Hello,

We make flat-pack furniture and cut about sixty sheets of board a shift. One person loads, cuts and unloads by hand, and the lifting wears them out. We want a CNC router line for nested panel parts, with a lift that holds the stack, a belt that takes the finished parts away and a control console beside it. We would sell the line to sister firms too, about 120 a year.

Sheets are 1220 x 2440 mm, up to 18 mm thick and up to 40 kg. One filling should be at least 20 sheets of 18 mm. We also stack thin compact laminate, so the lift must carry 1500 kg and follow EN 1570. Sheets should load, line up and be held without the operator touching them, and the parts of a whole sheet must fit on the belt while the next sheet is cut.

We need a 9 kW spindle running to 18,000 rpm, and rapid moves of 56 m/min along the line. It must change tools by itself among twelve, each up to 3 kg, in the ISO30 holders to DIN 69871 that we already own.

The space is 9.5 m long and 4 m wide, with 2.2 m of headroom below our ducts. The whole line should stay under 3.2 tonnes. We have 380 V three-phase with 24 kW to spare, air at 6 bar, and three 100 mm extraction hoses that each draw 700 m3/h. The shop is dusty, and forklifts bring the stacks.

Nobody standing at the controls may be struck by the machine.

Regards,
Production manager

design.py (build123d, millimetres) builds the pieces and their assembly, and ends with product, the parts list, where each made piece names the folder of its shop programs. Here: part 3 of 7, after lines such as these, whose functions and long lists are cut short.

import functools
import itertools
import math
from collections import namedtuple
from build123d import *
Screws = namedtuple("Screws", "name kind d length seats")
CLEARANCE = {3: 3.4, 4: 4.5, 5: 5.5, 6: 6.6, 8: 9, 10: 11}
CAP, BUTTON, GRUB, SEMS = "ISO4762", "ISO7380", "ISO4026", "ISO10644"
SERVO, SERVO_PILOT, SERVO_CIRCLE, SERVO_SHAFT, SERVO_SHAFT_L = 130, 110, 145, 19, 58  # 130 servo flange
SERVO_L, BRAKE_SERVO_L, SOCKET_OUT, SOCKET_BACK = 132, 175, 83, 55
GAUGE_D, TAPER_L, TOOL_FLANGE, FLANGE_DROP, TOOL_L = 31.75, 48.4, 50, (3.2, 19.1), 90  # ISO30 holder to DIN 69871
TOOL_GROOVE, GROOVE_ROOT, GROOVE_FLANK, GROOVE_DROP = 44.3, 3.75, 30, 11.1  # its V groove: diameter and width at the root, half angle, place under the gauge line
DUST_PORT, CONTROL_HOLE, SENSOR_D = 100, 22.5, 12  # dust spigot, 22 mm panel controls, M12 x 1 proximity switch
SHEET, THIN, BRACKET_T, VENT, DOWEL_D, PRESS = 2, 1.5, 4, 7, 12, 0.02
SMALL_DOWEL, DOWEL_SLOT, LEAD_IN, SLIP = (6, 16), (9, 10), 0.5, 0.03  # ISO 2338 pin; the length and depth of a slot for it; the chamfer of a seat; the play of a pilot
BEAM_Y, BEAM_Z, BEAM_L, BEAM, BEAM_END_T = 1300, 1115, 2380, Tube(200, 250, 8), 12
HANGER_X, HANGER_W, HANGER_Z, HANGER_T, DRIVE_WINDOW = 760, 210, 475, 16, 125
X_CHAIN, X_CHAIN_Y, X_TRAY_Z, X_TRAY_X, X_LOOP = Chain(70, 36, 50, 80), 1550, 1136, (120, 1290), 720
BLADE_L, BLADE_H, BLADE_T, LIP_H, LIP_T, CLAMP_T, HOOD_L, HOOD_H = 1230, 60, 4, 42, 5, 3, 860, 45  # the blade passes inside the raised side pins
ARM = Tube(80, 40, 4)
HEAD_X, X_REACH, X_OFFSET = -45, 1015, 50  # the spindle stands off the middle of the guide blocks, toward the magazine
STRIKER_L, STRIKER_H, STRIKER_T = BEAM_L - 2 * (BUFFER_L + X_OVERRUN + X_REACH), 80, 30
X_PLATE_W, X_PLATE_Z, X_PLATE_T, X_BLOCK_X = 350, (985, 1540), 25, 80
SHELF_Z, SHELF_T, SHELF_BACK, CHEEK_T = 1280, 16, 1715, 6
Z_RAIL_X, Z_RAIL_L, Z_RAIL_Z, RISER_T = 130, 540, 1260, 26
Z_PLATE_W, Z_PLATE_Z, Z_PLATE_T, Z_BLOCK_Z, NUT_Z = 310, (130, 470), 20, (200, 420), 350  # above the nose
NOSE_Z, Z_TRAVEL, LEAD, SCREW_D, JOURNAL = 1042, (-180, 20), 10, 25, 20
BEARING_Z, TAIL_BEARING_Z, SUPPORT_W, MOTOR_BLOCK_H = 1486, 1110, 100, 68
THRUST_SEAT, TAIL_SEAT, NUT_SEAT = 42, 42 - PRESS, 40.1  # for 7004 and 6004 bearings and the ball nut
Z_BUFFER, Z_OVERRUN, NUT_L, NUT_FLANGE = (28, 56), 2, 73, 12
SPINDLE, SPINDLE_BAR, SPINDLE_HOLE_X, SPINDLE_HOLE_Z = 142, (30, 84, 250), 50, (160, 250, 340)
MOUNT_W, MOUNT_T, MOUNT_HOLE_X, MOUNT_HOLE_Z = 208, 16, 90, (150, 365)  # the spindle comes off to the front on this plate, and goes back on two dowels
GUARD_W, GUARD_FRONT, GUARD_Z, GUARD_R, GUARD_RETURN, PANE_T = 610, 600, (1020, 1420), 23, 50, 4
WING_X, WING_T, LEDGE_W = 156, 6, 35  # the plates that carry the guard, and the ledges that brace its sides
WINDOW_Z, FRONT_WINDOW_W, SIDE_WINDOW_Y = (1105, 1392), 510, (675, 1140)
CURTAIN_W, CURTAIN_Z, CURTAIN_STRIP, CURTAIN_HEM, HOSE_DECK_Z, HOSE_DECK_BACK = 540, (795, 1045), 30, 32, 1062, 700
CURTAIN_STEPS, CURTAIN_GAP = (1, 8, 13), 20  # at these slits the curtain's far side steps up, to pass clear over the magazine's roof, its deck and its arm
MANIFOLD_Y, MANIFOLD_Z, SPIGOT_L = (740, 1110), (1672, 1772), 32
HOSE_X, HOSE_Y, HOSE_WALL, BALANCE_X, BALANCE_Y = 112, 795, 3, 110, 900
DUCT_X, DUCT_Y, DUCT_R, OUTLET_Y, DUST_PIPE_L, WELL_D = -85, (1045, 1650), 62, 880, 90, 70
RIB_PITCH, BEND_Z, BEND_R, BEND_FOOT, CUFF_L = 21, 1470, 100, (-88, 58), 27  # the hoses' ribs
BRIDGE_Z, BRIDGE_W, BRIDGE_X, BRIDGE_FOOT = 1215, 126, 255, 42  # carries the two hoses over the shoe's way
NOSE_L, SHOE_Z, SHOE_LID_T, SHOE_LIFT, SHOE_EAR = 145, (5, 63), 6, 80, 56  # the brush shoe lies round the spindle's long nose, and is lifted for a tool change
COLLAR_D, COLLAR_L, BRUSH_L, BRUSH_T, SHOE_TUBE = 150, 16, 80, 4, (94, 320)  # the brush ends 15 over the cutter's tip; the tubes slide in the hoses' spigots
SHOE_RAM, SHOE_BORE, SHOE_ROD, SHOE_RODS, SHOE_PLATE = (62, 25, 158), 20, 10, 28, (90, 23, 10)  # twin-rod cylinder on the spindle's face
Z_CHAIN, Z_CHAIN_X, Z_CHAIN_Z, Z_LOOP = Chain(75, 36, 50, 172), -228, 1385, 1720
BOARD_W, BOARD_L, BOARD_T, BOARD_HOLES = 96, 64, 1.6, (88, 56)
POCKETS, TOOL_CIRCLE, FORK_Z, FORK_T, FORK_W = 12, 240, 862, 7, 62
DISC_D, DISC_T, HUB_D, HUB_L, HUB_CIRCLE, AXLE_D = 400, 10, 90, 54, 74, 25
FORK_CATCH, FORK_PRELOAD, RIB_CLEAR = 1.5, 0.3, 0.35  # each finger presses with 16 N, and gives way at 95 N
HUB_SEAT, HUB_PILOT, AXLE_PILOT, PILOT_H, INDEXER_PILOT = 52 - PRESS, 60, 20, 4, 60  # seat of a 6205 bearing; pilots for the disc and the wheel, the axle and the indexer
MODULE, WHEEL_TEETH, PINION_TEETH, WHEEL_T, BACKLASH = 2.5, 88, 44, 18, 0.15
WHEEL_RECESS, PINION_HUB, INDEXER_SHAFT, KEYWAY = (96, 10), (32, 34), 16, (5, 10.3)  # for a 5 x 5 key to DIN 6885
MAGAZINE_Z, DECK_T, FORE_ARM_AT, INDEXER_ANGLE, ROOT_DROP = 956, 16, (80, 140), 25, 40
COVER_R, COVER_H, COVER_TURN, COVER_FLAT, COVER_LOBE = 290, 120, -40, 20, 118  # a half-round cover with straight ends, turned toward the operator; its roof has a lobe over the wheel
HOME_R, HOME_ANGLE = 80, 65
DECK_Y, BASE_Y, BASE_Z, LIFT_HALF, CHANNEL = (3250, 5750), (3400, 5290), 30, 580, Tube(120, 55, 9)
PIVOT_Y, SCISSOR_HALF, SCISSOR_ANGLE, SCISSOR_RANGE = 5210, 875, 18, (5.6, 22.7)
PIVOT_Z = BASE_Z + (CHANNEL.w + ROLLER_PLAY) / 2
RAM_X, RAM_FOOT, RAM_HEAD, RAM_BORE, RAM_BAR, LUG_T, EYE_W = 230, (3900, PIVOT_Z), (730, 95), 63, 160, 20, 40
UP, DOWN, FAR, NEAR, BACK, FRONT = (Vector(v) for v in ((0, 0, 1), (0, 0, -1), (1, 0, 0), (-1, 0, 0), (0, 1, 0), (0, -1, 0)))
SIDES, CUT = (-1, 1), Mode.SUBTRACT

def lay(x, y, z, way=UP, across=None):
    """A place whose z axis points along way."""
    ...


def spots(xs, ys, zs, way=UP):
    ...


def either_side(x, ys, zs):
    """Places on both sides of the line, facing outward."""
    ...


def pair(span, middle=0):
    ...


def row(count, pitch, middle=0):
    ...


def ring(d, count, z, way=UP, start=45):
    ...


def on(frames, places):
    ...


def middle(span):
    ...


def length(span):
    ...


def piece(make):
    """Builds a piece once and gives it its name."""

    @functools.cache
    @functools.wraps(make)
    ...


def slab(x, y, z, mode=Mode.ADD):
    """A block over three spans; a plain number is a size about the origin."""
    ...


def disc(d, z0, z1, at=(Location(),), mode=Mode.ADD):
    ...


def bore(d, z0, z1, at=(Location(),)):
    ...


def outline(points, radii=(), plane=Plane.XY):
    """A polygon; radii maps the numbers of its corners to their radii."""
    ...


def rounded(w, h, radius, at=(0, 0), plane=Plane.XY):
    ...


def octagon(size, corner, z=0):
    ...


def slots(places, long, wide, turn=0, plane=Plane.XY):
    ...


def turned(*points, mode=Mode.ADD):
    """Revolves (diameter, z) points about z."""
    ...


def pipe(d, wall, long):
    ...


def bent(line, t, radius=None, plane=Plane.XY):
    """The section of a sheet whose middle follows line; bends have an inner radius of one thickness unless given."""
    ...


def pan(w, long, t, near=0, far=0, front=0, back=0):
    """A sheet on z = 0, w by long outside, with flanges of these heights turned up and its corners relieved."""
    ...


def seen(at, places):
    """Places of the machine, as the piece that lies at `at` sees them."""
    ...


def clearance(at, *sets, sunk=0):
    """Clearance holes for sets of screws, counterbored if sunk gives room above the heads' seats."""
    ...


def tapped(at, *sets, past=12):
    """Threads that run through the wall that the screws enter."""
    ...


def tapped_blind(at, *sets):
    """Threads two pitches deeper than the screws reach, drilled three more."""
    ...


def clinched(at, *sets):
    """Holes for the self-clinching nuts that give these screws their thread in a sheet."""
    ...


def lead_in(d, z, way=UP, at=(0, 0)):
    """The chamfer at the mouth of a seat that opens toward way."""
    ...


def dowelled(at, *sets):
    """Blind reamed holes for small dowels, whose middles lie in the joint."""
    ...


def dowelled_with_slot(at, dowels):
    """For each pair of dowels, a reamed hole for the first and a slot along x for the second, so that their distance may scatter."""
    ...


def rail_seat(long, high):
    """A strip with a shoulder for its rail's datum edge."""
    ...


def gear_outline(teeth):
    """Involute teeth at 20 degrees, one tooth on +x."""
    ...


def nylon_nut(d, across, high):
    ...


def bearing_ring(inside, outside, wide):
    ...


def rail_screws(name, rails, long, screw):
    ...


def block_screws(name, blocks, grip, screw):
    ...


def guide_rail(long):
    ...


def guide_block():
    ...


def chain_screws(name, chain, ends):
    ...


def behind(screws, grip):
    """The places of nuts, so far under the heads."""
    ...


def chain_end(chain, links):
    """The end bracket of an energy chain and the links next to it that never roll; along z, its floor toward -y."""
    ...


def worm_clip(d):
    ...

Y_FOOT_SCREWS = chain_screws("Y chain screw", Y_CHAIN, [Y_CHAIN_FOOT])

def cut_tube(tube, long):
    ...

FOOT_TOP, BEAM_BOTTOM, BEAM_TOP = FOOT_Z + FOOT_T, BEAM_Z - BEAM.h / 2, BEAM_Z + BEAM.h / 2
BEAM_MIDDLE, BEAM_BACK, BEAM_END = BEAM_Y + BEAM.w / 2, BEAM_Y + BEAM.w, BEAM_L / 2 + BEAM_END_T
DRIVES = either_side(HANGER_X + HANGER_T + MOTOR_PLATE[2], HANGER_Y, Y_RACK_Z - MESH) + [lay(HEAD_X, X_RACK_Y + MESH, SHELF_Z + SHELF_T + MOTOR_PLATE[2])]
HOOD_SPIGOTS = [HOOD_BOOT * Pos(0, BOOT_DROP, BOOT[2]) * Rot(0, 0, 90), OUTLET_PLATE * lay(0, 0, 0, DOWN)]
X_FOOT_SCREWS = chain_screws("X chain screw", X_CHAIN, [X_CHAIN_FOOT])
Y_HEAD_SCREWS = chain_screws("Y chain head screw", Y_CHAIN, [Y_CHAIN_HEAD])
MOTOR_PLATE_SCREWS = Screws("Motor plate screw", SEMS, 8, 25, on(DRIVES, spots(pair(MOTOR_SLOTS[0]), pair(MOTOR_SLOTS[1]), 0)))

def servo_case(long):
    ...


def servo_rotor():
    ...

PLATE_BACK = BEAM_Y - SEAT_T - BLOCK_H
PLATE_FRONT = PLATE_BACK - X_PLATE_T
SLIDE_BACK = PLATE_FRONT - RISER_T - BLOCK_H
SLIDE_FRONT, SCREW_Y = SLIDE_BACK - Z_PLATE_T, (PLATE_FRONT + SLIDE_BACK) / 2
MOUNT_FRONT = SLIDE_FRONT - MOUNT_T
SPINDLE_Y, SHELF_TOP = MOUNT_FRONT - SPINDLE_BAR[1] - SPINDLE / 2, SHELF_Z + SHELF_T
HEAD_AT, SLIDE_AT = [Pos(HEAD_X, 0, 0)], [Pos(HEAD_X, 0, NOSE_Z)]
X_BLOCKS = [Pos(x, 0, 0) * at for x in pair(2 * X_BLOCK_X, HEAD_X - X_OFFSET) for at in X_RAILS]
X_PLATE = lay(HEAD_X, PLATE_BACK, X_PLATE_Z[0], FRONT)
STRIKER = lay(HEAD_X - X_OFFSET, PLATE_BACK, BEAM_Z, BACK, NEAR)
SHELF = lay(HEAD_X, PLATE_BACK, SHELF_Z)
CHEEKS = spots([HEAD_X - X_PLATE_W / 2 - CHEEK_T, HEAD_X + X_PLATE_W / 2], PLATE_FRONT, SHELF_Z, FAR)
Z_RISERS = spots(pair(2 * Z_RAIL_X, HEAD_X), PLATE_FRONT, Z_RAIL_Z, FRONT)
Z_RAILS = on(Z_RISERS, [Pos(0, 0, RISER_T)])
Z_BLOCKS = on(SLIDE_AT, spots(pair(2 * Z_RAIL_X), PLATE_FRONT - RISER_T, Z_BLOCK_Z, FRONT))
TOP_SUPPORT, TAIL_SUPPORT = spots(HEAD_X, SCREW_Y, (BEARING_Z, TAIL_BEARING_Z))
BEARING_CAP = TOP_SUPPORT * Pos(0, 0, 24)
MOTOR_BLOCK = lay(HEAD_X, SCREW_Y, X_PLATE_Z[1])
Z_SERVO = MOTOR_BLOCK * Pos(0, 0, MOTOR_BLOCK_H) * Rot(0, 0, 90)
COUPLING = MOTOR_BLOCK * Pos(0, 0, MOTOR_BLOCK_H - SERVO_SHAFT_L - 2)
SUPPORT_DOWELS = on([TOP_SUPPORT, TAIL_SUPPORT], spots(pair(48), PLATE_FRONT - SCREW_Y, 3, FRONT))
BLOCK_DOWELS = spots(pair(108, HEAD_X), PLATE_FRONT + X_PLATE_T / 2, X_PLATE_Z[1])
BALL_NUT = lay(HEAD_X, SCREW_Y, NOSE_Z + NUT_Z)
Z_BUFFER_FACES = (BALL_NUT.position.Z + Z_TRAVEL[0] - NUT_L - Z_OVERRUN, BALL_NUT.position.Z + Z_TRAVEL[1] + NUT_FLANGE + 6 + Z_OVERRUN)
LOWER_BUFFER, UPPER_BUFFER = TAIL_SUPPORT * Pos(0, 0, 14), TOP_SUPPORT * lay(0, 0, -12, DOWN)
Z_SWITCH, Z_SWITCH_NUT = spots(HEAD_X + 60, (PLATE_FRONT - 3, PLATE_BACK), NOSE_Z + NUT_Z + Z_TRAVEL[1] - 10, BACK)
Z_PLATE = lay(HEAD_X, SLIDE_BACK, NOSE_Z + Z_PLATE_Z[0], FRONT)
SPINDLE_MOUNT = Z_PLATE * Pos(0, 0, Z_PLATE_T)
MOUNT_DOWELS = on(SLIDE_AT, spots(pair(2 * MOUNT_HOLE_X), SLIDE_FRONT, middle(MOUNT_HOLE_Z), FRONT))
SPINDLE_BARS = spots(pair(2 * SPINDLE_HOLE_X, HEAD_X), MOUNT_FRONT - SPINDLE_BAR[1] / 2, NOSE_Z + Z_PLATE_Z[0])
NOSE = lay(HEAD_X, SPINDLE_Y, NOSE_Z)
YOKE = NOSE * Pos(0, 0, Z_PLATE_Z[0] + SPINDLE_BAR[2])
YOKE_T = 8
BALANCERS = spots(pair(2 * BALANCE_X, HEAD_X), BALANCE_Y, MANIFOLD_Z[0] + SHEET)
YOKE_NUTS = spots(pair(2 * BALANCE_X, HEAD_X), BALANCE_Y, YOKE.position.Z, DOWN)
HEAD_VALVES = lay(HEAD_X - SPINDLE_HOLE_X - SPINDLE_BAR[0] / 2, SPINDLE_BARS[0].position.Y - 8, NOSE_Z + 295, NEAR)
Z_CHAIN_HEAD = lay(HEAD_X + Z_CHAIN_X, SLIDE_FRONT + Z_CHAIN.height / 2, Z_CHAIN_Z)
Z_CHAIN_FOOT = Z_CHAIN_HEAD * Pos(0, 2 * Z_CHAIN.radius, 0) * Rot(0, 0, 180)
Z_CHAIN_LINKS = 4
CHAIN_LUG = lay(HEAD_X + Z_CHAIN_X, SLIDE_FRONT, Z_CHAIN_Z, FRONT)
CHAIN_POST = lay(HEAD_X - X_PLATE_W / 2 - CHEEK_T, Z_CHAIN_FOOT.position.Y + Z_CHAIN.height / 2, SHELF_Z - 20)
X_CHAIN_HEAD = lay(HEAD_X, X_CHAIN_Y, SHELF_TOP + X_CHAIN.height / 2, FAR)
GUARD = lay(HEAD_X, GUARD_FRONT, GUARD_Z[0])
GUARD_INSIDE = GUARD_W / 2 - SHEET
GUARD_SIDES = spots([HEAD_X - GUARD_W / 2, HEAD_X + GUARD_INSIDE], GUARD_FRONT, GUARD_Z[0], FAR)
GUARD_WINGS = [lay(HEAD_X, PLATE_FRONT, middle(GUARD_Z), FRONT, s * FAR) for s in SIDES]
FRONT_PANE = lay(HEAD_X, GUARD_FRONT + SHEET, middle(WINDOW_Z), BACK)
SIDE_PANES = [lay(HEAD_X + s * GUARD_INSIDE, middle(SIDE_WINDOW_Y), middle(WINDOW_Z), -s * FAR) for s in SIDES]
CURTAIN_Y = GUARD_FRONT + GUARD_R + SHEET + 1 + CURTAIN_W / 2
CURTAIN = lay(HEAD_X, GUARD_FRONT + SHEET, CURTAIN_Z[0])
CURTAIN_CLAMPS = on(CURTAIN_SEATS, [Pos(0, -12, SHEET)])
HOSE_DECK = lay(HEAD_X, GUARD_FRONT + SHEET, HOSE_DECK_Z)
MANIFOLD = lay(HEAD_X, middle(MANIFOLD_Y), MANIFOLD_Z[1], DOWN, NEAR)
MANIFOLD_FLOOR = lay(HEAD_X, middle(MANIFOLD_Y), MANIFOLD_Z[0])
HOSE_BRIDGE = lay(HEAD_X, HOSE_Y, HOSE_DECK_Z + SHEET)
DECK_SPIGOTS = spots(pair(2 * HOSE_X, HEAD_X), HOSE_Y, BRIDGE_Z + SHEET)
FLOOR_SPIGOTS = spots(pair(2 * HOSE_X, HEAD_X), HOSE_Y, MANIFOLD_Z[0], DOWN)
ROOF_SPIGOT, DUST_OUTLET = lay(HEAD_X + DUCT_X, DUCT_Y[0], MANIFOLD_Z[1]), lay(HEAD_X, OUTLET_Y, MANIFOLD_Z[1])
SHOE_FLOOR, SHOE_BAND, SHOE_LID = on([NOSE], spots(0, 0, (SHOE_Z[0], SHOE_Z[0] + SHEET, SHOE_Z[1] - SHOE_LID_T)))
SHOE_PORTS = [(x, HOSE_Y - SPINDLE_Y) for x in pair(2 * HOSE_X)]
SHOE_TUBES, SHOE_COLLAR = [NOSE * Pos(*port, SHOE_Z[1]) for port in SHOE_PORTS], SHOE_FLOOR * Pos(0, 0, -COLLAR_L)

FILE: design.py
SHOE_CYLINDER = NOSE * Pos(0, -(SPINDLE + SHOE_RAM[1]) / 2, SHOE_Z[1] + SHOE_PLATE[2] + SHOE_LIFT + 1)
HOSES = on(DECK_SPIGOTS, [Pos(0, 0, 5)])
DUCT = ROOF_SPIGOT * Pos(0, 0, 5)
# The works' extractor draws on the manifold through two 100 mm hoses: one on the outlet on top, and one on this bend, at the end of the arched hose.
OUTLET_BEND = lay(HEAD_X + DUCT_X, DUCT_Y[1], SHELF_TOP)
BEND_SPIGOT = OUTLET_BEND * Pos(0, 0, BEND_Z + BEND_R - SHELF_TOP)
HOSE_CLIPS = on([*DECK_SPIGOTS, *FLOOR_SPIGOTS, ROOF_SPIGOT, BEND_SPIGOT, *HOOD_SPIGOTS], [Pos(0, 0, 12)])
BOARD = lay(HEAD_X + 85, 1655, SHELF_TOP + 8)
BOARD_SPACERS = on([BOARD], spots(pair(BOARD_HOLES[0]), pair(BOARD_HOLES[1]), -8))
BOARD_COVER = BOARD * Pos(0, 0, -8)

X_BLOCK_SCREWS = block_screws("X block screw", X_BLOCKS, 18, 25)
STRIKER_SCREWS = Screws("Striker screw", CAP, 6, 30, spots(pair(60, HEAD_X - X_OFFSET), PLATE_FRONT + 8, BEAM_Z + 30, FRONT))
SHELF_SCREWS = Screws("Shelf screw", CAP, 8, 30, spots(row(4, 60, HEAD_X), PLATE_FRONT + 10, SHELF_Z + SHELF_T / 2, FRONT))

CHEEK_SCREWS = Screws("Cheek screw", CAP, 6, 20, on(HEAD_AT, either_side(X_PLATE_W / 2 + CHEEK_T, PLATE_FRONT + X_PLATE_T / 2, (1380, 1440, 1500)) + either_side(X_PLATE_W / 2 + CHEEK_T, (1300, 1420), SHELF_Z + SHELF_T / 2)))
Z_RAIL_SCREWS = rail_screws("Z rail screw", Z_RAILS, Z_RAIL_L, 55)
Z_BLOCK_SCREWS = block_screws("Z block screw", Z_BLOCKS, 13, 20)
SUPPORT_SCREWS = Screws("Support screw", CAP, 8, 70, on([TOP_SUPPORT, TAIL_SUPPORT], spots(pair(76), PLATE_FRONT - SCREW_Y - 50, 3, FRONT)))
CAP_SCREWS = Screws("Bearing cap screw", CAP, 4, 12, on([BEARING_CAP], ring(58, 4, 5)))
MOTOR_BLOCK_SCREWS = Screws("Motor block screw", CAP, 8, 60, spots(row(3, 32, HEAD_X), PLATE_FRONT + X_PLATE_T / 2, X_PLATE_Z[1] + 44))
Z_SERVO_SCREWS = Screws("Z servo screw", CAP, 8, 25, on([Z_SERVO], ring(SERVO_CIRCLE, 4, 12)))
COUPLING_SCREWS = Screws("Coupling screw", CAP, 5, 16, on([COUPLING], spots(14.5, -7, pair(30), FRONT)))
NUT_SCREWS = Screws("Ball nut screw", CAP, 6, 25, [BALL_NUT * Rot(0, 0, a + b) * Pos(25.5, 0, NUT_FLANGE) for a in (0, 180) for b in (-45, 0, 45)])
HOUSING_SCREWS = Screws("Nut housing screw", CAP, 8, 30, on(SLIDE_AT, spots(pair(164), SLIDE_FRONT + 9, pair(20, NUT_Z - 20), FRONT)))
SPINDLE_SCREWS = Screws("Spindle screw", CAP, 8, 110, on(SLIDE_AT, spots(pair(2 * SPINDLE_HOLE_X), SLIDE_FRONT - 9, SPINDLE_HOLE_Z, BACK)))  # the spindle's six M8
MOUNT_SCREWS = Screws("Spindle mount screw", CAP, 8, 35, on(SLIDE_AT, spots(pair(2 * MOUNT_HOLE_X), MOUNT_FRONT, MOUNT_HOLE_Z, FRONT)))
YOKE_SCREWS = Screws("Yoke screw", CAP, 8, 20, on(SPINDLE_BARS, spots(0, pair(44), SPINDLE_BAR[2] + YOKE_T)))
VALVE_SCREWS = Screws("Head valve screw", CAP, 4, 12, on([HEAD_VALVES], spots(pair(40), -22, 4)))
LUG_SCREWS = Screws("Chain lug screw", CAP, 6, 16, on([CHAIN_LUG], spots(-Z_CHAIN_X - 135, pair(24, 4), BRACKET_T)))
Z_HEAD_SCREWS = chain_screws("Z chain head screw", Z_CHAIN, [Z_CHAIN_HEAD])
Z_FOOT_SCREWS = chain_screws("Z chain screw", Z_CHAIN, [Z_CHAIN_FOOT])
CHAIN_NUTS = [at for screws, wall in ((Y_FOOT_SCREWS, SHEET), (X_FOOT_SCREWS, SHEET), (Y_HEAD_SCREWS, BRACKET_T), (Z_FOOT_SCREWS, BRACKET_T), (Z_HEAD_SCREWS, BRACKET_T)) for at in behind(screws, 4 + wall)]
POST_SCREWS = Screws("Chain post screw", CAP, 6, 10, spots(CHAIN_POST.position.X - BRACKET_T, CHAIN_POST.position.Y - 40, (1315, 1355), NEAR))
X_HEAD_SCREWS = chain_screws("X chain head screw", X_CHAIN, [X_CHAIN_HEAD])
GUARD_SCREWS = Screws("Guard screw", CAP, 6, 20, on(GUARD_WINGS, spots(X_PLATE_W / 2 - 10, row(4, 90), WING_T)))
FRONT_PANE_SCREWS = Screws("Front pane screw", BUTTON, 4, 8, on([FRONT_PANE], spots(pair(FRONT_WINDOW_W + 24), pair(240), PANE_T)))
SIDE_PANE_SCREWS = Screws("Side pane screw", BUTTON, 4, 8, on(SIDE_PANES, spots(pair(length(SIDE_WINDOW_Y) + 24), pair(240), PANE_T)))
CURTAIN_SCREWS = Screws("Curtain screw", BUTTON, 4, 10, on(CURTAIN_CLAMPS, spots(row(4, 150), 0, CLAMP_T)))
BRIDGE_SCREWS = Screws("Bridge screw", BUTTON, 4, 8, on([HOSE_BRIDGE], spots(pair(2 * BRIDGE_X + 58), pair(80), SHEET)))
SHOE_RAM_SCREWS = Screws("Shoe cylinder screw", CAP, 4, 35, on([SHOE_CYLINDER], spots(pair(48), -SHOE_RAM[1] / 2, (20, SHOE_RAM[2] - 10), FRONT)))
SHOE_SCREWS = Screws("Shoe screw", CAP, 6, 16, on([SHOE_CYLINDER], spots(pair(SHOE_PLATE[0] - 14), 0, -SHOE_LIFT - 1)))
OUTLET_SCREWS = Screws("Outlet screw", CAP, 5, 16, on([OUTLET_BEND], spots((BEND_FOOT[0] + 12, -42), pair(92), 5)))
BOARD_SCREWS = Screws("Board screw", CAP, 3, 16, on(BOARD_SPACERS, [Pos(0, 0, 8 + BOARD_T)]))
BOARD_COVER_SCREWS = Screws("Board cover screw", BUTTON, 4, 10, on([BOARD_COVER], spots(pair(BOARD_W + 46), 0, THIN)))


@piece
def make_x_block():
    return guide_block()


@piece
def make_x_plate():
    with BuildPart() as part:
        slab(X_PLATE_W, (0, length(X_PLATE_Z)), (0, X_PLATE_T))
        clearance(X_PLATE, X_BLOCK_SCREWS, STRIKER_SCREWS, SHELF_SCREWS, sunk=X_PLATE_T)
        tapped(X_PLATE, Z_RAIL_SCREWS, SUPPORT_SCREWS, GUARD_SCREWS, past=X_PLATE_T)
        tapped_blind(X_PLATE, CHEEK_SCREWS, MOTOR_BLOCK_SCREWS)
        dowelled(X_PLATE, BLOCK_DOWELS)
        dowelled_with_slot(X_PLATE, SUPPORT_DOWELS)
        bore(SENSOR_D, 0, 50, seen(X_PLATE, [Z_SWITCH]))
    return part.part


@piece
def make_striker():
    with BuildPart() as part:
        slab(STRIKER_L, STRIKER_H, (0, STRIKER_T))
        tapped_blind(STRIKER, STRIKER_SCREWS)
    return part.part


@piece
def make_shelf():
    with BuildPart() as part:
        slab(X_PLATE_W, (0, SHELF_BACK - PLATE_BACK), (0, SHELF_T))
        bore(DRIVE_WINDOW, -40, 0, seen(SHELF, DRIVES[2:]))
        tapped(SHELF, MOTOR_PLATE_SCREWS, X_HEAD_SCREWS, OUTLET_SCREWS, BOARD_SCREWS, BOARD_COVER_SCREWS, EARTH_SCREWS)
        tapped_blind(SHELF, SHELF_SCREWS, CHEEK_SCREWS)
    return part.part


@piece
def make_cheek():
    low, high = (z - SHELF_Z for z in MANIFOLD_Z)
    with BuildPart() as part:
        extrude(outline([(2, 0), (286, 0), (286, 105), (110, 190), (45, high), (-220, high), (-220, low), (-110, low - 30), (-110, 215), (2, 165)], {1: 6, 2: 20, 3: 40, 4: 20, 7: 20, 8: 20, 9: 10}), CHEEK_T)
        clearance(CHEEKS[0], CHEEK_SCREWS)
        tapped(CHEEKS[0], POST_SCREWS, past=0)
    return part.part


@piece
def make_z_riser():
    with BuildPart() as part:
        rail_seat(Z_RAIL_L, RISER_T)
        clearance(Z_RISERS[0], Z_RAIL_SCREWS)
    return part.part


@piece
def make_z_rail():
    return guide_rail(Z_RAIL_L)


@piece
def make_z_block():
    return guide_block()


def screw_support(at, seat, low, high):
    """A block round a bearing's seat, which starts at z = 0."""
    with BuildPart() as part:
        slab(SUPPORT_W, (SLIDE_BACK + 4 - SCREW_Y, PLATE_FRONT - SCREW_Y), (low, high))
        bore(34, low, 0)
        bore(seat, 0, high)
        lead_in(seat, high)
        dowelled(at, SUPPORT_DOWELS)
        clearance(at, SUPPORT_SCREWS, sunk=20)
        tapped_blind(at, CAP_SCREWS)
    return part.part


@piece
def make_top_support():
    return screw_support(TOP_SUPPORT, THRUST_SEAT, -12, 24)


@piece
def make_tail_support():
    return screw_support(TAIL_SUPPORT, TAIL_SEAT, -8, 14)


@piece
def make_lower_buffer():
    return bearing_ring(*Z_BUFFER, Z_BUFFER_FACES[0] - LOWER_BUFFER.position.Z)


@piece
def make_upper_buffer():
    return bearing_ring(*Z_BUFFER, UPPER_BUFFER.position.Z - Z_BUFFER_FACES[1])


@piece
def make_thrust_outer_ring():
    return bearing_ring(31.1, 42, 12)


@piece
def make_thrust_inner_ring():
    return bearing_ring(JOURNAL, 31, 12)


@piece
def make_tail_outer_ring():
    return bearing_ring(27.1, 42, 12)


@piece
def make_tail_inner_ring():
    return bearing_ring(JOURNAL, 27, 12)


@piece
def make_bearing_cap():
    with BuildPart() as part:
        extrude(rounded(56, 56, 5), 5)
        bore(36, 0, 5)
        clearance(BEARING_CAP, CAP_SCREWS)
    return part.part


@piece
def make_locknut():
    with BuildPart() as part:
        disc(30, 0, 10)
        bore(JOURNAL, 0, 10)
        with PolarLocations(15, 4):
            Box(4, 4, 30, mode=CUT)
    return part.part


@piece
def make_ball_screw():
    foot, neck, top = TAIL_BEARING_Z + 12 - BEARING_Z, 38, COUPLING.position.Z - BEARING_Z - 2
    with BuildPart() as part:
        turned((0, foot - 14), (JOURNAL - 2, foot - 14), (JOURNAL, foot - 13), (JOURNAL, foot), (SCREW_D, foot), (SCREW_D, 0), (JOURNAL, 0), (JOURNAL, neck), (17, neck), (17, top - 1), (15, top), (0, top))
    return part.part


@piece
def make_ball_nut():
    with BuildPart() as part:
        disc(62, 0, NUT_FLANGE)
        slab(62, 48, (0, NUT_FLANGE), Mode.INTERSECT)
        disc(40, -NUT_L, 0)
        bore(SCREW_D + 0.1, -NUT_L, NUT_FLANGE)
        clearance(BALL_NUT, NUT_SCREWS)
    return part.part


@piece
def make_nut_housing():
    with BuildPart() as part:
        slab(190, (SLIDE_BACK - SCREW_Y, PLATE_FRONT - 5 - SCREW_Y), (-40, 0))
        bore(NUT_SEAT, -40, 0)
        lead_in(NUT_SEAT, 0)
        tapped_blind(BALL_NUT, NUT_SCREWS, HOUSING_SCREWS)
    return part.part


@piece
def make_motor_block():
    with BuildPart() as part:
        slab(SERVO, SERVO, (0, MOTOR_BLOCK_H))
        bore(56, 0, MOTOR_BLOCK_H)
        bore(SERVO_PILOT + 0.1, MOTOR_BLOCK_H - 6, MOTOR_BLOCK_H)
        lead_in(SERVO_PILOT + 0.1, MOTOR_BLOCK_H)
        dowelled_with_slot(MOTOR_BLOCK, BLOCK_DOWELS)
        clearance(MOTOR_BLOCK, MOTOR_BLOCK_SCREWS, sunk=MOTOR_BLOCK_H)
        tapped_blind(MOTOR_BLOCK, Z_SERVO_SCREWS)
        bore(11, 0, SERVO, seen(MOTOR_BLOCK, COUPLING_SCREWS.seats))  # for the key
    return part.part


@piece
def make_coupling():
    with BuildPart() as part:
        turned((17, -23), (44, -23), (44, -4), (40, -3), (40, 3), (44, 4), (44, 23), (SERVO_SHAFT, 23), (SERVO_SHAFT, 0), (17, 0))
        for side in SIDES:
            slab((0, 30), 1.5, (side * 5, side * 23), CUT)
        bore(5, -25, -7, seen(COUPLING, COUPLING_SCREWS.seats))
        clearance(COUPLING, COUPLING_SCREWS._replace(length=7), sunk=20)
    return part.part


@piece
def make_z_servo():
    return servo_case(BRAKE_SERVO_L)


@piece
def make_z_servo_rotor():
    return servo_rotor()


@piece
def make_z_plate():
    with BuildPart() as part:
        slab(Z_PLATE_W, (0, length(Z_PLATE_Z)), (0, Z_PLATE_T))
        clearance(Z_PLATE, Z_BLOCK_SCREWS, HOUSING_SCREWS, sunk=Z_PLATE_T)
        tapped(Z_PLATE, LUG_SCREWS, MOUNT_SCREWS)
        dowelled(Z_PLATE, MOUNT_DOWELS)
    return part.part


@piece
def make_spindle_mount():
    with BuildPart() as part:
        slab(MOUNT_W, (0, SPINDLE_BAR[2]), (0, MOUNT_T))
        clearance(SPINDLE_MOUNT, SPINDLE_SCREWS, sunk=MOUNT_T)
        clearance(SPINDLE_MOUNT, MOUNT_SCREWS)
        dowelled_with_slot(SPINDLE_MOUNT, MOUNT_DOWELS)
    return part.part


@piece
def make_spindle_bar():
    with BuildPart() as part:
        slab(*SPINDLE_BAR[:2], (0, SPINDLE_BAR[2]))
        clearance(SPINDLE_BARS[0], SPINDLE_SCREWS)
        tapped_blind(SPINDLE_BARS[0], YOKE_SCREWS, VALVE_SCREWS)
    return part.part


@piece
def make_spindle():
    with BuildPart() as part:
        turned((0, 4), (88, 4), (96, 10), (96, NOSE_L), (0, NOSE_L))
        extrude(octagon(SPINDLE, 6, NOSE_L), 385 - NOSE_L)
        extrude(octagon(124, 16, 385), 75)  # release cylinder
        with Locations(*spots(row(7, 16), -SPINDLE / 2, 265)):
            Box(7, 8, 200, mode=CUT)
        turned((0, 0), (50.1, 0), (50.1, 90), (72, 90), (72, 300), (0, 300), mode=CUT)
        tapped(NOSE, SPINDLE_SCREWS, SHOE_RAM_SCREWS, past=4)
    return part.part


@piece
def make_spindle_fan():
    with BuildPart() as part:
        turned((0, 460), (124, 460), (124, 505), (110, 515), (0, 515))
    return part.part


def taper_line(play=0):
    """The ISO30 taper and its pull stud, from the gauge line up."""
    small = GAUGE_D - TAPER_L * 7 / 24
    return [(GAUGE_D, 0), (small, TAPER_L), (12, TAPER_L), (12, 62), (13, 63), (13, 70), (9, 72 + play), (0, 72 + play)]


@piece
def make_spindle_shaft():
    with BuildPart() as part:
        turned(*taper_line(2), (0, 299.9), (71, 299.9), (71, 90.1), (50, 90.1), (50, 0))
    return part.part


@piece
def make_tool_holder():
    high, low = (-drop for drop in FLANGE_DROP)
    root, rim = (pair(wide, -GROOVE_DROP) for wide in (GROOVE_ROOT, GROOVE_ROOT + (TOOL_FLANGE - TOOL_GROOVE) * FLANK_SLOPE))
    with BuildPart() as part:
        turned(*taper_line(), (0, -30), (12, -30), (12, -60), (36, -60), (48, -56), (48, -38), (40, -36), (40, low), (TOOL_FLANGE, low),
               (TOOL_FLANGE, rim[0]), (TOOL_GROOVE, root[0]), (TOOL_GROOVE, root[1]), (TOOL_FLANGE, rim[1]), (TOOL_FLANGE, high), (GAUGE_D, high))
    return part.part


@piece
def make_router_bit():
    with BuildPart() as part:
        disc(12, -TOOL_L, -30)
        for side in SIDES:
            slab((0, side * 6), (side * 1.5, side * 6), (-TOOL_L, -66), CUT)
    return part.part


@piece
def make_yoke():
    half, gap, back, tip = BALANCE_X + 15, SPINDLE / 2 + 6, SLIDE_FRONT - SPINDLE_Y - 2, BALANCE_Y - SPINDLE_Y - 14
    with BuildPart() as part:
        right = [(SPINDLE_HOLE_X + 18, back), (half, 20), (half, tip), (gap + 15, tip), (gap, 0), (gap, gap)]
        extrude(outline(right + [(-x, y) for x, y in right[::-1]], {k: 5 for k in range(12)}), YOKE_T)
        clearance(YOKE, YOKE_SCREWS)
        bore(CLEARANCE[8], -YOKE_T, 0, seen(YOKE, YOKE_NUTS))
    return part.part


@piece
def make_balance_cylinder():
    with BuildPart() as part:
        turned((12.1, -16), (20, -16), (20, 0), (31, 0), (31, 250), (16, 254), (16, 266), (0, 266), (0, 244), (25, 244), (25, 14), (12.1, 14))
        slab(12, (14, 29), (4, 24))  # elbow on the rod-end port
    return part.part


@piece
def make_balance_well():
    with BuildPart() as part:
        pipe(WELL_D, SHEET, length(MANIFOLD_Z) - SHEET)  # keeps the chips off a balance cylinder, and lets its air line down to the rod end
    return part.part


@piece
def make_balance_rod():
    seat, piston = YOKE.position.Z + YOKE_T - BALANCERS[0].position.Z, 23 - Z_TRAVEL[0]
    with BuildPart() as part:
        turned((0, seat - 18), (8, seat - 18), (8, seat), (12, seat), (12, piston), (24.9, piston), (24.9, piston + 12), (0, piston + 12))
    return part.part


@piece
def make_yoke_nut():
    return nylon_nut(8, 13, 9.2)


@piece
def make_head_valves():
    with BuildPart() as part:
        slab(60, (-30, 80), (0, 4))
        for x in row(3, 20):
            slab(pair(18, x), (-12, 80), (0, 55))
            slab(pair(18, x), (60, 150), (62, 100))
            slab(pair(18, x), (40, 80), (50, 100))
        clearance(HEAD_VALVES, VALVE_SCREWS)
    return part.part


@piece
def make_z_chain_end():
    return chain_end(Z_CHAIN, Z_CHAIN_LINKS)


@piece
def make_x_chain_head():
    return chain_end(X_CHAIN, 0)


@piece
def make_chain_lug():
    with BuildPart() as part:
        extrude(rounded(Z_CHAIN.width + 66, 56, 4, (33, 8)), BRACKET_T)
        clearance(CHAIN_LUG, LUG_SCREWS, Z_HEAD_SCREWS)
    return part.part


@piece
def make_chain_post():
    t = BRACKET_T
    with BuildPart() as part:
        extrude(bent([(-t / 2, -60), (-t / 2, t / 2), (-Z_CHAIN.width - 12, t / 2)], t), Z_CHAIN_Z + 40 - CHAIN_POST.position.Z)
        extrude(rounded(52, 80, 8, (-Z_CHAIN.width / 2 - 10, 72), Plane.XZ), -t, mode=CUT)  # cables
        clearance(CHAIN_POST, POST_SCREWS, Z_FOOT_SCREWS)
    return part.part


@piece
def make_guard_front():
    half, t = (GUARD_W - SHEET) / 2, SHEET
    with BuildPart() as part:
        extrude(bent([(-half, GUARD_RETURN), (-half, t / 2), (half, t / 2), (half, GUARD_RETURN)], t, GUARD_R), length(GUARD_Z))
        extrude(rounded(FRONT_WINDOW_W, length(WINDOW_Z), 15, (0, middle(WINDOW_Z) - GUARD_Z[0]), Plane.XZ), 5, both=True, mode=CUT)
        clinched(GUARD, FRONT_PANE_SCREWS, CURTAIN_SCREWS)
    return part.part


@piece
def make_guard_side():
    (y0, y1), (z0, z1) = (y - GUARD_FRONT for y in SIDE_WINDOW_Y), (z - GUARD_Z[0] for z in WINDOW_Z)
    with BuildPart() as part:
        slab((GUARD_RETURN, PLATE_FRONT - GUARD_FRONT), (0, length(GUARD_Z)), (0, SHEET))
        extrude(outline([(y0, z0), (y1, z0), (y1, z1), (y0, z1)], {0: 15, 1: 120, 2: 15, 3: 15}), SHEET, mode=CUT)
        clinched(GUARD_SIDES[0], SIDE_PANE_SCREWS, CURTAIN_SCREWS)
    return part.part


@piece
def make_guard_wing():
    with BuildPart() as part:
        slab((WING_X, GUARD_INSIDE), length(GUARD_Z), (0, WING_T))
        clearance(GUARD_WINGS[1], GUARD_SCREWS)
    return part.part


def pane(at, wide, screws):
    with BuildPart() as part:
        extrude(rounded(wide + 44, length(WINDOW_Z) + 24, 5), PANE_T)
        clearance(at, screws)
    return part.part


@piece
def make_front_pane():
    return pane(FRONT_PANE, FRONT_WINDOW_W, FRONT_PANE_SCREWS)


@piece
def make_side_pane():
    return pane(SIDE_PANES[0], length(SIDE_WINDOW_Y), SIDE_PANE_SCREWS)


@piece
def make_curtain():
    """One band round the guard's front and sides, slit into strips under its hem."""
    _, front, low = CURTAIN.position
    half, back, hem, t = GUARD_INSIDE - SHEET / 2, CURTAIN_Y + CURTAIN_W / 2 - front, length(CURTAIN_Z) - CURTAIN_HEM, SHEET
    front_slits = row(CURTAIN_W // CURTAIN_STRIP, CURTAIN_STRIP + 1)
    side_slits = [CURTAIN_Y - front + y for y in front_slits[:-1]]
    rises = (MAGAZINE_Z + CURTAIN_GAP - low, MAGAZINE_Z + DECK_T + CURTAIN_GAP - low, hem)
    with BuildPart() as part:
        extrude(bent([(-half, back), (-half, t / 2), (half, t / 2), (half, back)], t, GUARD_R - t), length(CURTAIN_Z))
        for plane, slits in ((Plane.XZ, front_slits), (Plane.YZ.offset(-half), side_slits), (Plane.YZ.offset(half), side_slits[:CURTAIN_STEPS[-1]])):
            extrude(slots([(along, 0) for along in slits], 2 * hem, 2.5, 90, plane), t, both=True, mode=CUT)
        for slit, rise in zip(CURTAIN_STEPS, rises):
            slab((0, GUARD_W), (side_slits[slit - 1], back), (0, rise), CUT)
        clearance(CURTAIN, CURTAIN_SCREWS)
    return part.part


@piece
def make_curtain_clamp():
    with BuildPart() as part:
        slab(CURTAIN_W - 30, 20, (0, CLAMP_T))
        clearance(CURTAIN_CLAMPS[0], CURTAIN_SCREWS)
    return part.part


@piece
def make_hose_deck():
    deep, long = (y - GUARD_FRONT - SHEET for y in (HOSE_DECK_BACK, PLATE_FRONT - WING_T))
    with BuildPart() as part:
        right = [(GUARD_INSIDE, 0), (GUARD_INSIDE, long), (GUARD_INSIDE - LEDGE_W, long), (GUARD_INSIDE - LEDGE_W, deep)]
        extrude(outline(right + [(-x, y) for x, y in right[::-1]], {0: GUARD_R + 1, 3: 15, 4: 15, 7: GUARD_R + 1}), SHEET)
        clinched(HOSE_DECK, BRIDGE_SCREWS)
    return part.part


@piece
def make_dust_spigot():
    with BuildPart() as part:
        pipe(DUST_PORT, SHEET, SPIGOT_L)
    return part.part


@piece
def make_dust_pipe():
    with BuildPart() as part:
        pipe(DUST_PORT, SHEET, DUST_PIPE_L)
    return part.part


@piece
def make_hose_bridge():
    high, t = BRIDGE_Z - HOSE_DECK_Z - SHEET / 2, SHEET
    right = [(BRIDGE_X, high), (BRIDGE_X, t / 2), (BRIDGE_X + BRIDGE_FOOT, t / 2)]
    with BuildPart() as part:
        extrude(bent([(-x, z) for x, z in right[::-1]] + right, t, plane=Plane.XZ), BRIDGE_W / 2, both=True)
        bore(DUST_PORT - 2 * SHEET, -5, 0, seen(HOSE_BRIDGE, DECK_SPIGOTS))
        clearance(HOSE_BRIDGE, BRIDGE_SCREWS)
    return part.part


def shoe_plan(grow):
    """Three arcs, round the collar and the two tubes, and the tangents between them."""
    circles = [(Vector(), COLLAR_D / 2 + grow), *[(Vector(port), SHOE_EAR + grow) for port in SHOE_PORTS]]
    tangents = []
    for (a, ra), (b, rb) in zip(circles, circles[1:] + circles[:1]):
        out = (b - a).normalized().rotate(Axis.Z, -math.degrees(math.acos((ra - rb) / (b - a).length)))
        tangents.append((a + out * ra, b + out * rb))
    with BuildSketch() as sketch:
        with BuildLine():
            for (start, end), (onward, _) in zip(tangents, tangents[1:] + tangents[:1]):
                Line(start, end)
                TangentArc(end, onward, tangent=end - start)
        make_face()
    return sketch.sketch


@piece
def make_shoe_floor():
    with BuildPart() as part:
        extrude(shoe_plan(SHEET), SHEET, dir=UP)
        bore(COLLAR_D - 4 * SHEET, 0, SHEET)
    return part.part


@piece
def make_shoe_band():
    high = length(SHOE_Z) - SHEET - SHOE_LID_T
    with BuildPart() as part:
        extrude(shoe_plan(0), high, dir=UP)
        extrude(shoe_plan(-SHEET), high, dir=UP, mode=CUT)
        slab(1, (-2 * COLLAR_D, 0), (0, high), CUT)  # the seam, welded shut
    return part.part


@piece
def make_shoe_lid():
    with BuildPart() as part:
        extrude(shoe_plan(SHEET), SHOE_LID_T, dir=UP)
        bore(98, 0, SHOE_LID_T)  # round the spindle's nose
        bore(SHOE_TUBE[0] - 2 * SHEET, -SHOE_LID_T, 0, seen(SHOE_LID, SHOE_TUBES))
        tapped(SHOE_LID, SHOE_SCREWS)
    return part.part


@piece
def make_shoe_tube():
    with BuildPart() as part:
        pipe(SHOE_TUBE[0], SHEET, SHOE_TUBE[1])
    return part.part


@piece
def make_shoe_collar():
    with BuildPart() as part:
        pipe(COLLAR_D, SHEET, COLLAR_L)
    return part.part


@piece
def make_shoe_brush():
    tips = COLLAR_L - BRUSH_L
    with BuildPart() as part:
        disc(COLLAR_D + 2 * BRUSH_T, tips, COLLAR_L - 2)
        bore(COLLAR_D, tips, COLLAR_L)
        with Locations(*ring(COLLAR_D + BRUSH_T, 36, tips / 2 - 2)):
            Box(3 * BRUSH_T, 1, -tips, mode=CUT)
    return part.part


@piece
def make_brush_clip():
    return worm_clip(COLLAR_D + 2 * BRUSH_T)


@piece
def make_shoe_cylinder():
    rods = spots(pair(SHOE_RODS), 0, 0)
    with BuildPart() as part:
        extrude(rounded(*SHOE_RAM[:2], 2), SHOE_RAM[2])
        bore(SHOE_ROD + 0.1, 0, 40, rods)
        bore(SHOE_BORE, 40, 55 + SHOE_LIFT, rods)
        clearance(SHOE_CYLINDER, SHOE_RAM_SCREWS)
    return part.part


@piece
def make_shoe_rod():
    rods, plate = spots(pair(SHOE_RODS), 0, 0), -SHOE_LIFT - 1
    with BuildPart() as part:
        slab(*SHOE_PLATE[:2], (plate - SHOE_PLATE[2], plate))
        disc(SHOE_ROD, plate, 40, rods)
        disc(SHOE_BORE - 0.1, 40, 55, rods)
        clearance(SHOE_CYLINDER, SHOE_SCREWS)
    return part.part


@piece
def make_manifold():
    deep = length(MANIFOLD_Z) - SHEET
    with BuildPart() as part:
        pan(X_PLATE_W, length(MANIFOLD_Y), SHEET, deep, deep, deep, deep)
        bore(DUST_PORT - 2 * SHEET, -5, 0, seen(MANIFOLD, [ROOF_SPIGOT, DUST_OUTLET]))
        bore(WELL_D + 0.3, 0, 200, seen(MANIFOLD, BALANCERS))
    return part.part


@piece
def make_manifold_floor():
    with BuildPart() as part:
        extrude(rounded(X_PLATE_W, length(MANIFOLD_Y), 4), SHEET)
        bore(DUST_PORT - 2 * SHEET, -5, 0, seen(MANIFOLD_FLOOR, FLOOR_SPIGOTS))
        bore(20.5, -5, 0, seen(MANIFOLD_FLOOR, BALANCERS))
    return part.part


@piece
def make_dust_hose():
    long = MANIFOLD_Z[0] - 5 - HOSES[0].position.Z
    with BuildPart() as part:
        pipe(DUST_PORT + 2 * HOSE_WALL, HOSE_WALL, long)
        ribs = [p for z in row(18, RIB_PITCH, long / 2) for p in ((DUST_PORT + 5, z - 4), (DUST_PORT + 10, z), (DUST_PORT + 5, z + 4))]
        turned((DUST_PORT + 2, ribs[0][1]), *ribs, (DUST_PORT + 2, ribs[-1][1]))
    return part.part

@piece
def make_arched_hose():
    top, span, r = SPIGOT_L - 3 + DUCT_R, length(DUCT_Y), DUST_PORT / 2 + HOSE_WALL
    with BuildPart() as rib:
        turned((2 * r - 4, -2), (2 * r + 6, -2), (2 * r + 6, 2), (2 * r - 4, 2))
    with BuildPart() as part:
        with BuildLine(Plane.YZ) as path:
            FilletPolyline((0, 0), (0, top), (span, top + 15), (span, BEND_SPIGOT.position.Z + 5 - DUCT.position.Z), radius=DUCT_R)
        with BuildSketch():
            Circle(r)
            Circle(DUST_PORT / 2, mode=CUT)
        sweep(path=path.line)
        ends = [DUCT.inverse() * at * Pos(0, 0, 18) for at in (ROOF_SPIGOT, BEND_SPIGOT)]
        for run in path.edges():
            count = round(run.length / RIB_PITCH) if run.geom_type == GeomType.LINE else 3
            places = [lay(*(run @ ((k + 0.5) / count)), run % ((k + 0.5) / count)) for k in range(count)]
            if places := [at for at in places if all(abs(at.position.Z - end.position.Z) > 12 or abs(at.position.Y - end.position.Y) > r for end in ends)]:  # plain under the clips
                with Locations(*places):
                    add(rib.part)
    return part.part


@piece
def make_hose_clip():
    return worm_clip(DUST_PORT + 2 * HOSE_WALL)


@piece
def make_outlet_bend():
    z = BEND_Z - SHELF_TOP
    with BuildPart() as part:
        extrude(rounded(length(BEND_FOOT), 116, 8, (middle(BEND_FOOT), 0)), 5)
        slab(DUST_PORT - 10, BRACKET_T, (0, z + BEND_R - 30))
        with BuildLine(Plane.XZ) as path:
            FilletPolyline((0, z + BEND_R + SPIGOT_L), (0, z), (BEND_R + SPIGOT_L, z), radius=BEND_R)
        for d, mode in ((DUST_PORT, Mode.ADD), (DUST_PORT - 2 * THIN, CUT)):
            with BuildSketch(Plane.XY.offset(z + BEND_R + SPIGOT_L)):
                Circle(d / 2)
            sweep(path=path.line, mode=mode)
        clearance(OUTLET_BEND, OUTLET_SCREWS)
    return part.part


@piece
def make_junction_board():
    with BuildPart() as part:
        slab(BOARD_W, BOARD_L, (0, BOARD_T))
        bore(3.2, 0, BOARD_T, spots(pair(BOARD_HOLES[0]), pair(BOARD_HOLES[1]), 0))
    return part.part


@piece
def make_board_spacer():
    return bearing_ring(3.2, 6, 8)


@piece
def make_board_cover():
    half, t = BOARD_W / 2 + 12, THIN
    with BuildPart() as part:
        extrude(bent([(-half - 20, t / 2), (-half, t / 2), (-half, 36), (half, 36), (half, t / 2), (half + 20, t / 2)], t, plane=Plane.XZ), BOARD_L / 2 + 8, both=True)
        clearance(BOARD_COVER, BOARD_COVER_SCREWS)
    return part.part


# ---------------------------------------------------------------- Tool magazine
GEAR_SPAN, FORK_ROOT = MODULE * (WHEEL_TEETH + PINION_TEETH) / 2, DISC_D / 2 - 38
FLANK_SLOPE = math.tan(math.radians(GROOVE_FLANK))
RIB_R, RIB_W = TOOL_GROOVE / 2 + RIB_CLEAR - FORK_PRELOAD, GROOVE_ROOT + 2 * RIB_CLEAR * FLANK_SLOPE  # the tip of the fork's V rib, which bears on the groove's flanks
RIB_DEPTH = (FORK_T - RIB_W) / 2 / FLANK_SLOPE
FORK_KNEE, FORK_TIP = (10, RIB_R - FORK_CATCH), (22, RIB_R + 2)
MAGAZINE_X = X_REACH + X_OFFSET + TOOL_CIRCLE
HUB = lay(MAGAZINE_X, SPINDLE_Y, FORK_Z)
TOOL_DISC, WHEEL = HUB * Pos(0, 0, -DISC_T), HUB * Pos(0, 0, HUB_L) * Rot(0, 0, INDEXER_ANGLE)
HUB_BEARINGS = [HUB, HUB * Pos(0, 0, HUB_L - 15)]
BEARING_SPACER, AXLE_WASHER = HUB * Pos(0, 0, 15), HUB * Pos(0, 0, -4)
FORKS = on([HUB], ring(2 * TOOL_CIRCLE, POCKETS, 0, start=180))
FULL_POCKETS = [1, *range(4, 10)]
STORED_TOOLS = on([FORKS[k - 1] for k in FULL_POCKETS], [Pos(0, 0, FORK_T / 2 + GROOVE_DROP)])
FORK_DOWELS = on(FORKS, spots([FORK_ROOT - TOOL_CIRCLE + x for x in (7, 31)], 0, FORK_T - SMALL_DOWEL[1] / 2))
MAGAZINE_DECK = lay(MAGAZINE_X, SPINDLE_Y, MAGAZINE_Z)
INDEXER_AT, HOME_AT = Rot(0, 0, INDEXER_ANGLE) * Pos(GEAR_SPAN, 0), Rot(0, 0, HOME_ANGLE) * Pos(HOME_R, 0)
INDEXER = MAGAZINE_DECK * Pos(INDEXER_AT.position + UP * DECK_T)
INDEX_PINION = WHEEL * Pos(GEAR_SPAN, 0, -2)
HOME_SWITCH, HOME_SWITCH_NUT = HUB * HOME_AT * Pos(0, 0, HUB_L + WHEEL_T + 2), MAGAZINE_DECK * HOME_AT * Pos(0, 0, DECK_T)
ARM_Z, ARM_END = MAGAZINE_Z + ARM.h / 2, SPINDLE_Y + FORE_ARM_AT[1]
ARM_ROOT = lay(BEAM_END, BEAM_MIDDLE, BEAM_Z, FAR)
CROSS_ARM = lay(BEAM_END + BEAM_END_T, BEAM_Y + ARM.w / 2 + 5, ARM_Z, FAR)
FORE_ARM = lay(MAGAZINE_X + FORE_ARM_AT[0], ARM_END, ARM_Z, BACK)
ARM_GUSSET = lay(BEAM_END + BEAM_END_T, BEAM_Y + 25, MAGAZINE_Z + ARM.h, FRONT)
CROSS_ARM_L = MAGAZINE_X + FORE_ARM_AT[0] + ARM.w / 2 + 10 - CROSS_ARM.position.X
ARM_CAP = CROSS_ARM * Pos(0, 0, CROSS_ARM_L)
MAGAZINE_ROOF = MAGAZINE_DECK * Pos(0, 0, -SHEET) * Rot(0, 0, COVER_TURN)

ROOT_SCREWS = Screws("Arm screw", CAP, 10, 25, on([ARM_ROOT], spots((-45, 75), (-70, 90), BEAM_END_T)))
AXLE_SCREWS = Screws("Axle screw", CAP, 6, 25, on([MAGAZINE_DECK], ring(44, 4, DECK_T)))
AXLE_END_SCREW = Screws("Axle end screw", CAP, 10, 20, [AXLE_WASHER * lay(0, 0, 0, DOWN)])
DISC_SCREWS = Screws("Disc screw", CAP, 6, 20, on([TOOL_DISC], ring(HUB_CIRCLE, 4, 0, DOWN)))
WHEEL_SCREWS = Screws("Wheel screw", CAP, 6, 20, on([WHEEL], ring(HUB_CIRCLE, 4, WHEEL_RECESS[1], start=-INDEXER_ANGLE)))
FORK_SCREWS = Screws("Fork screw", SEMS, 6, 20, on(FORKS, spots(FORK_ROOT + 16 - TOOL_CIRCLE, pair(30), FORK_T)))
INDEXER_SCREWS = Screws("Indexer screw", CAP, 6, 20, on([INDEXER], ring(128, 4, 8)))
INDEX_PINION_SCREW = Screws("Index pinion screw", GRUB, 5, 6, on([INDEX_PINION], spots(-14, 0, WHEEL_T + 10, NEAR)))
ROOF_SCREWS = Screws("Roof screw", BUTTON, 5, 12, on([MAGAZINE_DECK], [lay(x, y, -SHEET, DOWN) for x, y in ((0, -60), (190, -40), (190, 150), (75, 70))]))


@piece
def make_arm_root():
    with BuildPart() as part:
        extrude(rounded(BEAM.w + 10, BEAM.h + ROOT_DROP, 8, (-5, -ROOT_DROP / 2)), BEAM_END_T)
        clearance(ARM_ROOT, ROOT_SCREWS)
        bore(30, 0, BEAM_END_T, [Pos(35, 0)])
    return part.part


@piece
def make_cross_arm():
    return cut_tube(ARM, CROSS_ARM_L)


@piece
def make_fore_arm():
    return cut_tube(ARM, CROSS_ARM.position.Y - ARM.w / 2 - ARM_END)


@piece
def make_arm_cap():
    with BuildPart() as part:
        extrude(rounded(ARM.w - 2, ARM.h - 2, 7), BRACKET_T)
        bore(VENT, 0, BRACKET_T)
    return part.part


@piece
def make_arm_gusset():
    high = BEAM_TOP - ARM_GUSSET.position.Z - 5
    with BuildPart() as part:
        extrude(outline([(0, 0), (100, 0), (100, 10), (10, high), (0, high)]), 10)
    return part.part


@piece
def make_magazine_deck():
    left, right = pair(ARM.w, FORE_ARM_AT[0])
    notch, edge = FORE_ARM_AT[1], 215
    with BuildPart() as part:
        extrude(outline([(-60, -80), (edge, -60), (edge, notch + 30), (right, notch + 60), (right, notch), (left, notch), (left, notch + 30), (left - 15, notch + 30), (-36, 20)], {0: 30, 1: 30, 2: 20, 7: 8, 8: 40}), DECK_T)
        bore(INDEXER_PILOT, 0, DECK_T, [INDEXER_AT])
        lead_in(INDEXER_PILOT, DECK_T, at=tuple(INDEXER_AT.position)[:2])
        bore(AXLE_PILOT, 0, DECK_T)
        bore(SENSOR_D, 0, 50, seen(MAGAZINE_DECK, [HOME_SWITCH]))
        clearance(MAGAZINE_DECK, AXLE_SCREWS)
        tapped(MAGAZINE_DECK, INDEXER_SCREWS, ROOF_SCREWS)
    return part.part


@piece
def make_magazine_axle():
    top, pilot = MAGAZINE_Z - FORK_Z, AXLE_PILOT - SLIP
    with BuildPart() as part:
        turned((0, 0.3), (AXLE_D - 1, 0.3), (AXLE_D, 0.8), (AXLE_D, HUB_L), (31, HUB_L), (31, top - 20), (57, top - 20), (58, top - 19.5), (58, top),
               (pilot, top), (pilot, top + PILOT_H - LEAD_IN), (pilot - 2 * LEAD_IN, top + PILOT_H), (0, top + PILOT_H))
        tapped(HUB, AXLE_SCREWS)
        tapped_blind(HUB, AXLE_END_SCREW)
    return part.part


@piece
def make_axle_washer():
    return bearing_ring(CLEARANCE[10], 32, 4)


@piece
def make_bearing_spacer():
    return bearing_ring(AXLE_D + 1, 32, HUB_L - 30)


@piece
def make_hub_outer_ring():
    return bearing_ring(33.7, 52, 15)


@piece
def make_hub_inner_ring():
    return bearing_ring(AXLE_D, 33.6, 15)


@piece
def make_magazine_hub():
    pilot = HUB_PILOT - SLIP
    half = [(45, 15), (HUB_SEAT, 15), (HUB_SEAT, LEAD_IN - PILOT_H), (HUB_SEAT + 2 * LEAD_IN, -PILOT_H), (pilot - 2 * LEAD_IN, -PILOT_H), (pilot, LEAD_IN - PILOT_H), (pilot, 0), (HUB_D, 0)]
    with BuildPart() as part:
        turned(*half, *[(d, HUB_L - z) for d, z in half[::-1]])
        tapped_blind(HUB, DISC_SCREWS, WHEEL_SCREWS)
    return part.part


@piece
def make_tool_disc():
    with BuildPart() as part:
        disc(DISC_D, 0, DISC_T)
        bore(HUB_PILOT, 0, DISC_T)
        bore(SMALL_DOWEL[0], -DISC_T, DISC_T, seen(TOOL_DISC, FORK_DOWELS))
        bore(70, 0, DISC_T, ring(210, 6, 0, start=0))
        clearance(TOOL_DISC, DISC_SCREWS)
        tapped(TOOL_DISC, FORK_SCREWS)
    return part.part


@piece
def make_index_wheel():
    with BuildPart() as part:
        extrude(gear_outline(WHEEL_TEETH), WHEEL_T, dir=UP)
        bore(HUB_PILOT, 0, WHEEL_T)
        bore(WHEEL_RECESS[0], WHEEL_RECESS[1], WHEEL_T)
        bore(24, -WHEEL_T - 2, 0, seen(WHEEL, [HOME_SWITCH]))  # the home mark
        clearance(WHEEL, WHEEL_SCREWS)
    return part.part


@piece
def make_index_pinion():
    with BuildPart() as part:
        extrude(Rot(0, 0, 180 / PINION_TEETH) * gear_outline(PINION_TEETH), WHEEL_T + 4, dir=UP)
        disc(PINION_HUB[0], 0, PINION_HUB[1])
        bore(INDEXER_SHAFT, 0, PINION_HUB[1])
        slab((0, KEYWAY[1]), KEYWAY[0], (0, PINION_HUB[1]), CUT)
        bore(5, -8, 5, seen(INDEX_PINION, INDEX_PINION_SCREW.seats))
    return part.part


def fork_mouth(back, z):
    """The way into a fork's pocket at the height z, where its V rib has fallen back so far."""
    (x0, y0), (x1, y1) = FORK_KNEE, FORK_TIP
    flare = math.atan2(y1 - y0, x1 - x0)
    right = [(0, y0 + back), (x0 - back * math.tan(flare / 2), y0 + back), (x1, y1 + back / math.cos(flare))]
    return outline(right + [(x, -y) for x, y in right[::-1]], plane=Plane.XY.offset(z))


@piece
def make_tool_fork():
    root, tip = FORK_ROOT - TOOL_CIRCLE, FORK_TIP[0]
    rib = [(RIB_DEPTH, 0), *[(0, z) for z in pair(RIB_W, FORK_T / 2)], (RIB_DEPTH, FORK_T)]
    with BuildPart() as part:
        extrude(outline([(root, -FORK_W / 2), (tip, -FORK_W / 2), (tip, FORK_W / 2), (root, FORK_W / 2)], {0: 4, 1: 3, 2: 3, 3: 4}), FORK_T)
        turned((0, 0), *[(2 * (RIB_R + back), z) for back, z in rib], (0, FORK_T), mode=CUT)
        loft([fork_mouth(back, z) for back, z in rib], ruled=True, mode=CUT)
        extrude(slots([(-22, y) for y in pair(38)], 32, 6), FORK_T, mode=CUT)  # lets the fingers spring
        bore(SMALL_DOWEL[0], -FORK_T, FORK_T + 1, seen(FORKS[0], FORK_DOWELS[:2]))
        clearance(FORKS[0], FORK_SCREWS)
    return part.part


@piece
def make_indexer():
    with BuildPart() as part:
        disc(INDEXER_PILOT - SLIP, -6, 0)
        extrude(octagon(112, 5), 8)
        turned((0, 0), (104, 0), (104, 60), (108, 62), (108, 140), (96, 155), (0, 155))
        with Locations(*ring(110, 16, 100, start=0)):
            Box(8, 6, 70, mode=CUT)
        bore(INDEXER_SHAFT + 0.1, -6, 10)
        bore(40, 10, 50)
        clearance(INDEXER, INDEXER_SCREWS)
    return part.part


@piece
def make_indexer_shaft():
    end = INDEX_PINION.position.Z - INDEXER.position.Z
    with BuildPart() as part:
        turned((0, end), (INDEXER_SHAFT - 1, end), (INDEXER_SHAFT - 0.05, end + 0.5), (INDEXER_SHAFT - 0.05, 10.1), (39.8, 10.1), (39.8, 49.9), (0, 49.9))
        slab((0, 10), KEYWAY[0] - 0.05, (end + 2, end + 30))  # 5 x 5 key, supplied fitted
    return part.part


def cover_plan(radius, flat=COVER_FLAT):
    """A half circle toward +x, with a straight run at each end."""
    with BuildSketch() as sketch:
        with BuildLine():
            ThreePointArc((0, -radius), (radius, 0), (0, radius))
            Polyline((0, radius), (-flat, radius), (-flat, -radius), (0, -radius))
        make_face()
    return sketch.sketch


@piece
def make_magazine_roof():
    with BuildPart() as part:
        extrude(cover_plan(COVER_R), SHEET, dir=UP)
        disc(2 * COVER_LOBE, 0, SHEET)
        bore(62, -2 * DECK_T, 0, seen(MAGAZINE_ROOF, [MAGAZINE_DECK, INDEXER]))
        bore(SENSOR_D + 2, 0, 50, seen(MAGAZINE_ROOF, [HOME_SWITCH]))
        clearance(MAGAZINE_ROOF, ROOF_SCREWS)
    return part.part


@piece
def make_magazine_skirt():
    with BuildPart() as part:
        extrude(cover_plan(COVER_R - 1), COVER_H, dir=DOWN)
        extrude(cover_plan(COVER_R - 1 - SHEET, 2 * COVER_FLAT), COVER_H, dir=DOWN, mode=CUT)
    return part.part


# ---------------------------------------------------------------- Scissor lift
def scissor_point(along, above, angle):
    """Where a point of the inner arms lies, as a vector (0, y, z)."""
    c, s = math.cos(math.radians(angle)), math.sin(math.radians(angle))
    return Vector(0, PIVOT_Y - along * c + above * s, PIVOT_Z + along * s + above * c)


def ram_length(angle):
    return (scissor_point(*RAM_HEAD, angle) - Vector(0, *RAM_FOOT)).length


WEB_X, TRACK_OFFSET = LIFT_HALF - CHANNEL.wall, BASE_Z + CHANNEL.w / 2 - PIVOT_Z  # all rollers bear on the top flange: the deck rests on the upper pair, and levers the lower pair up
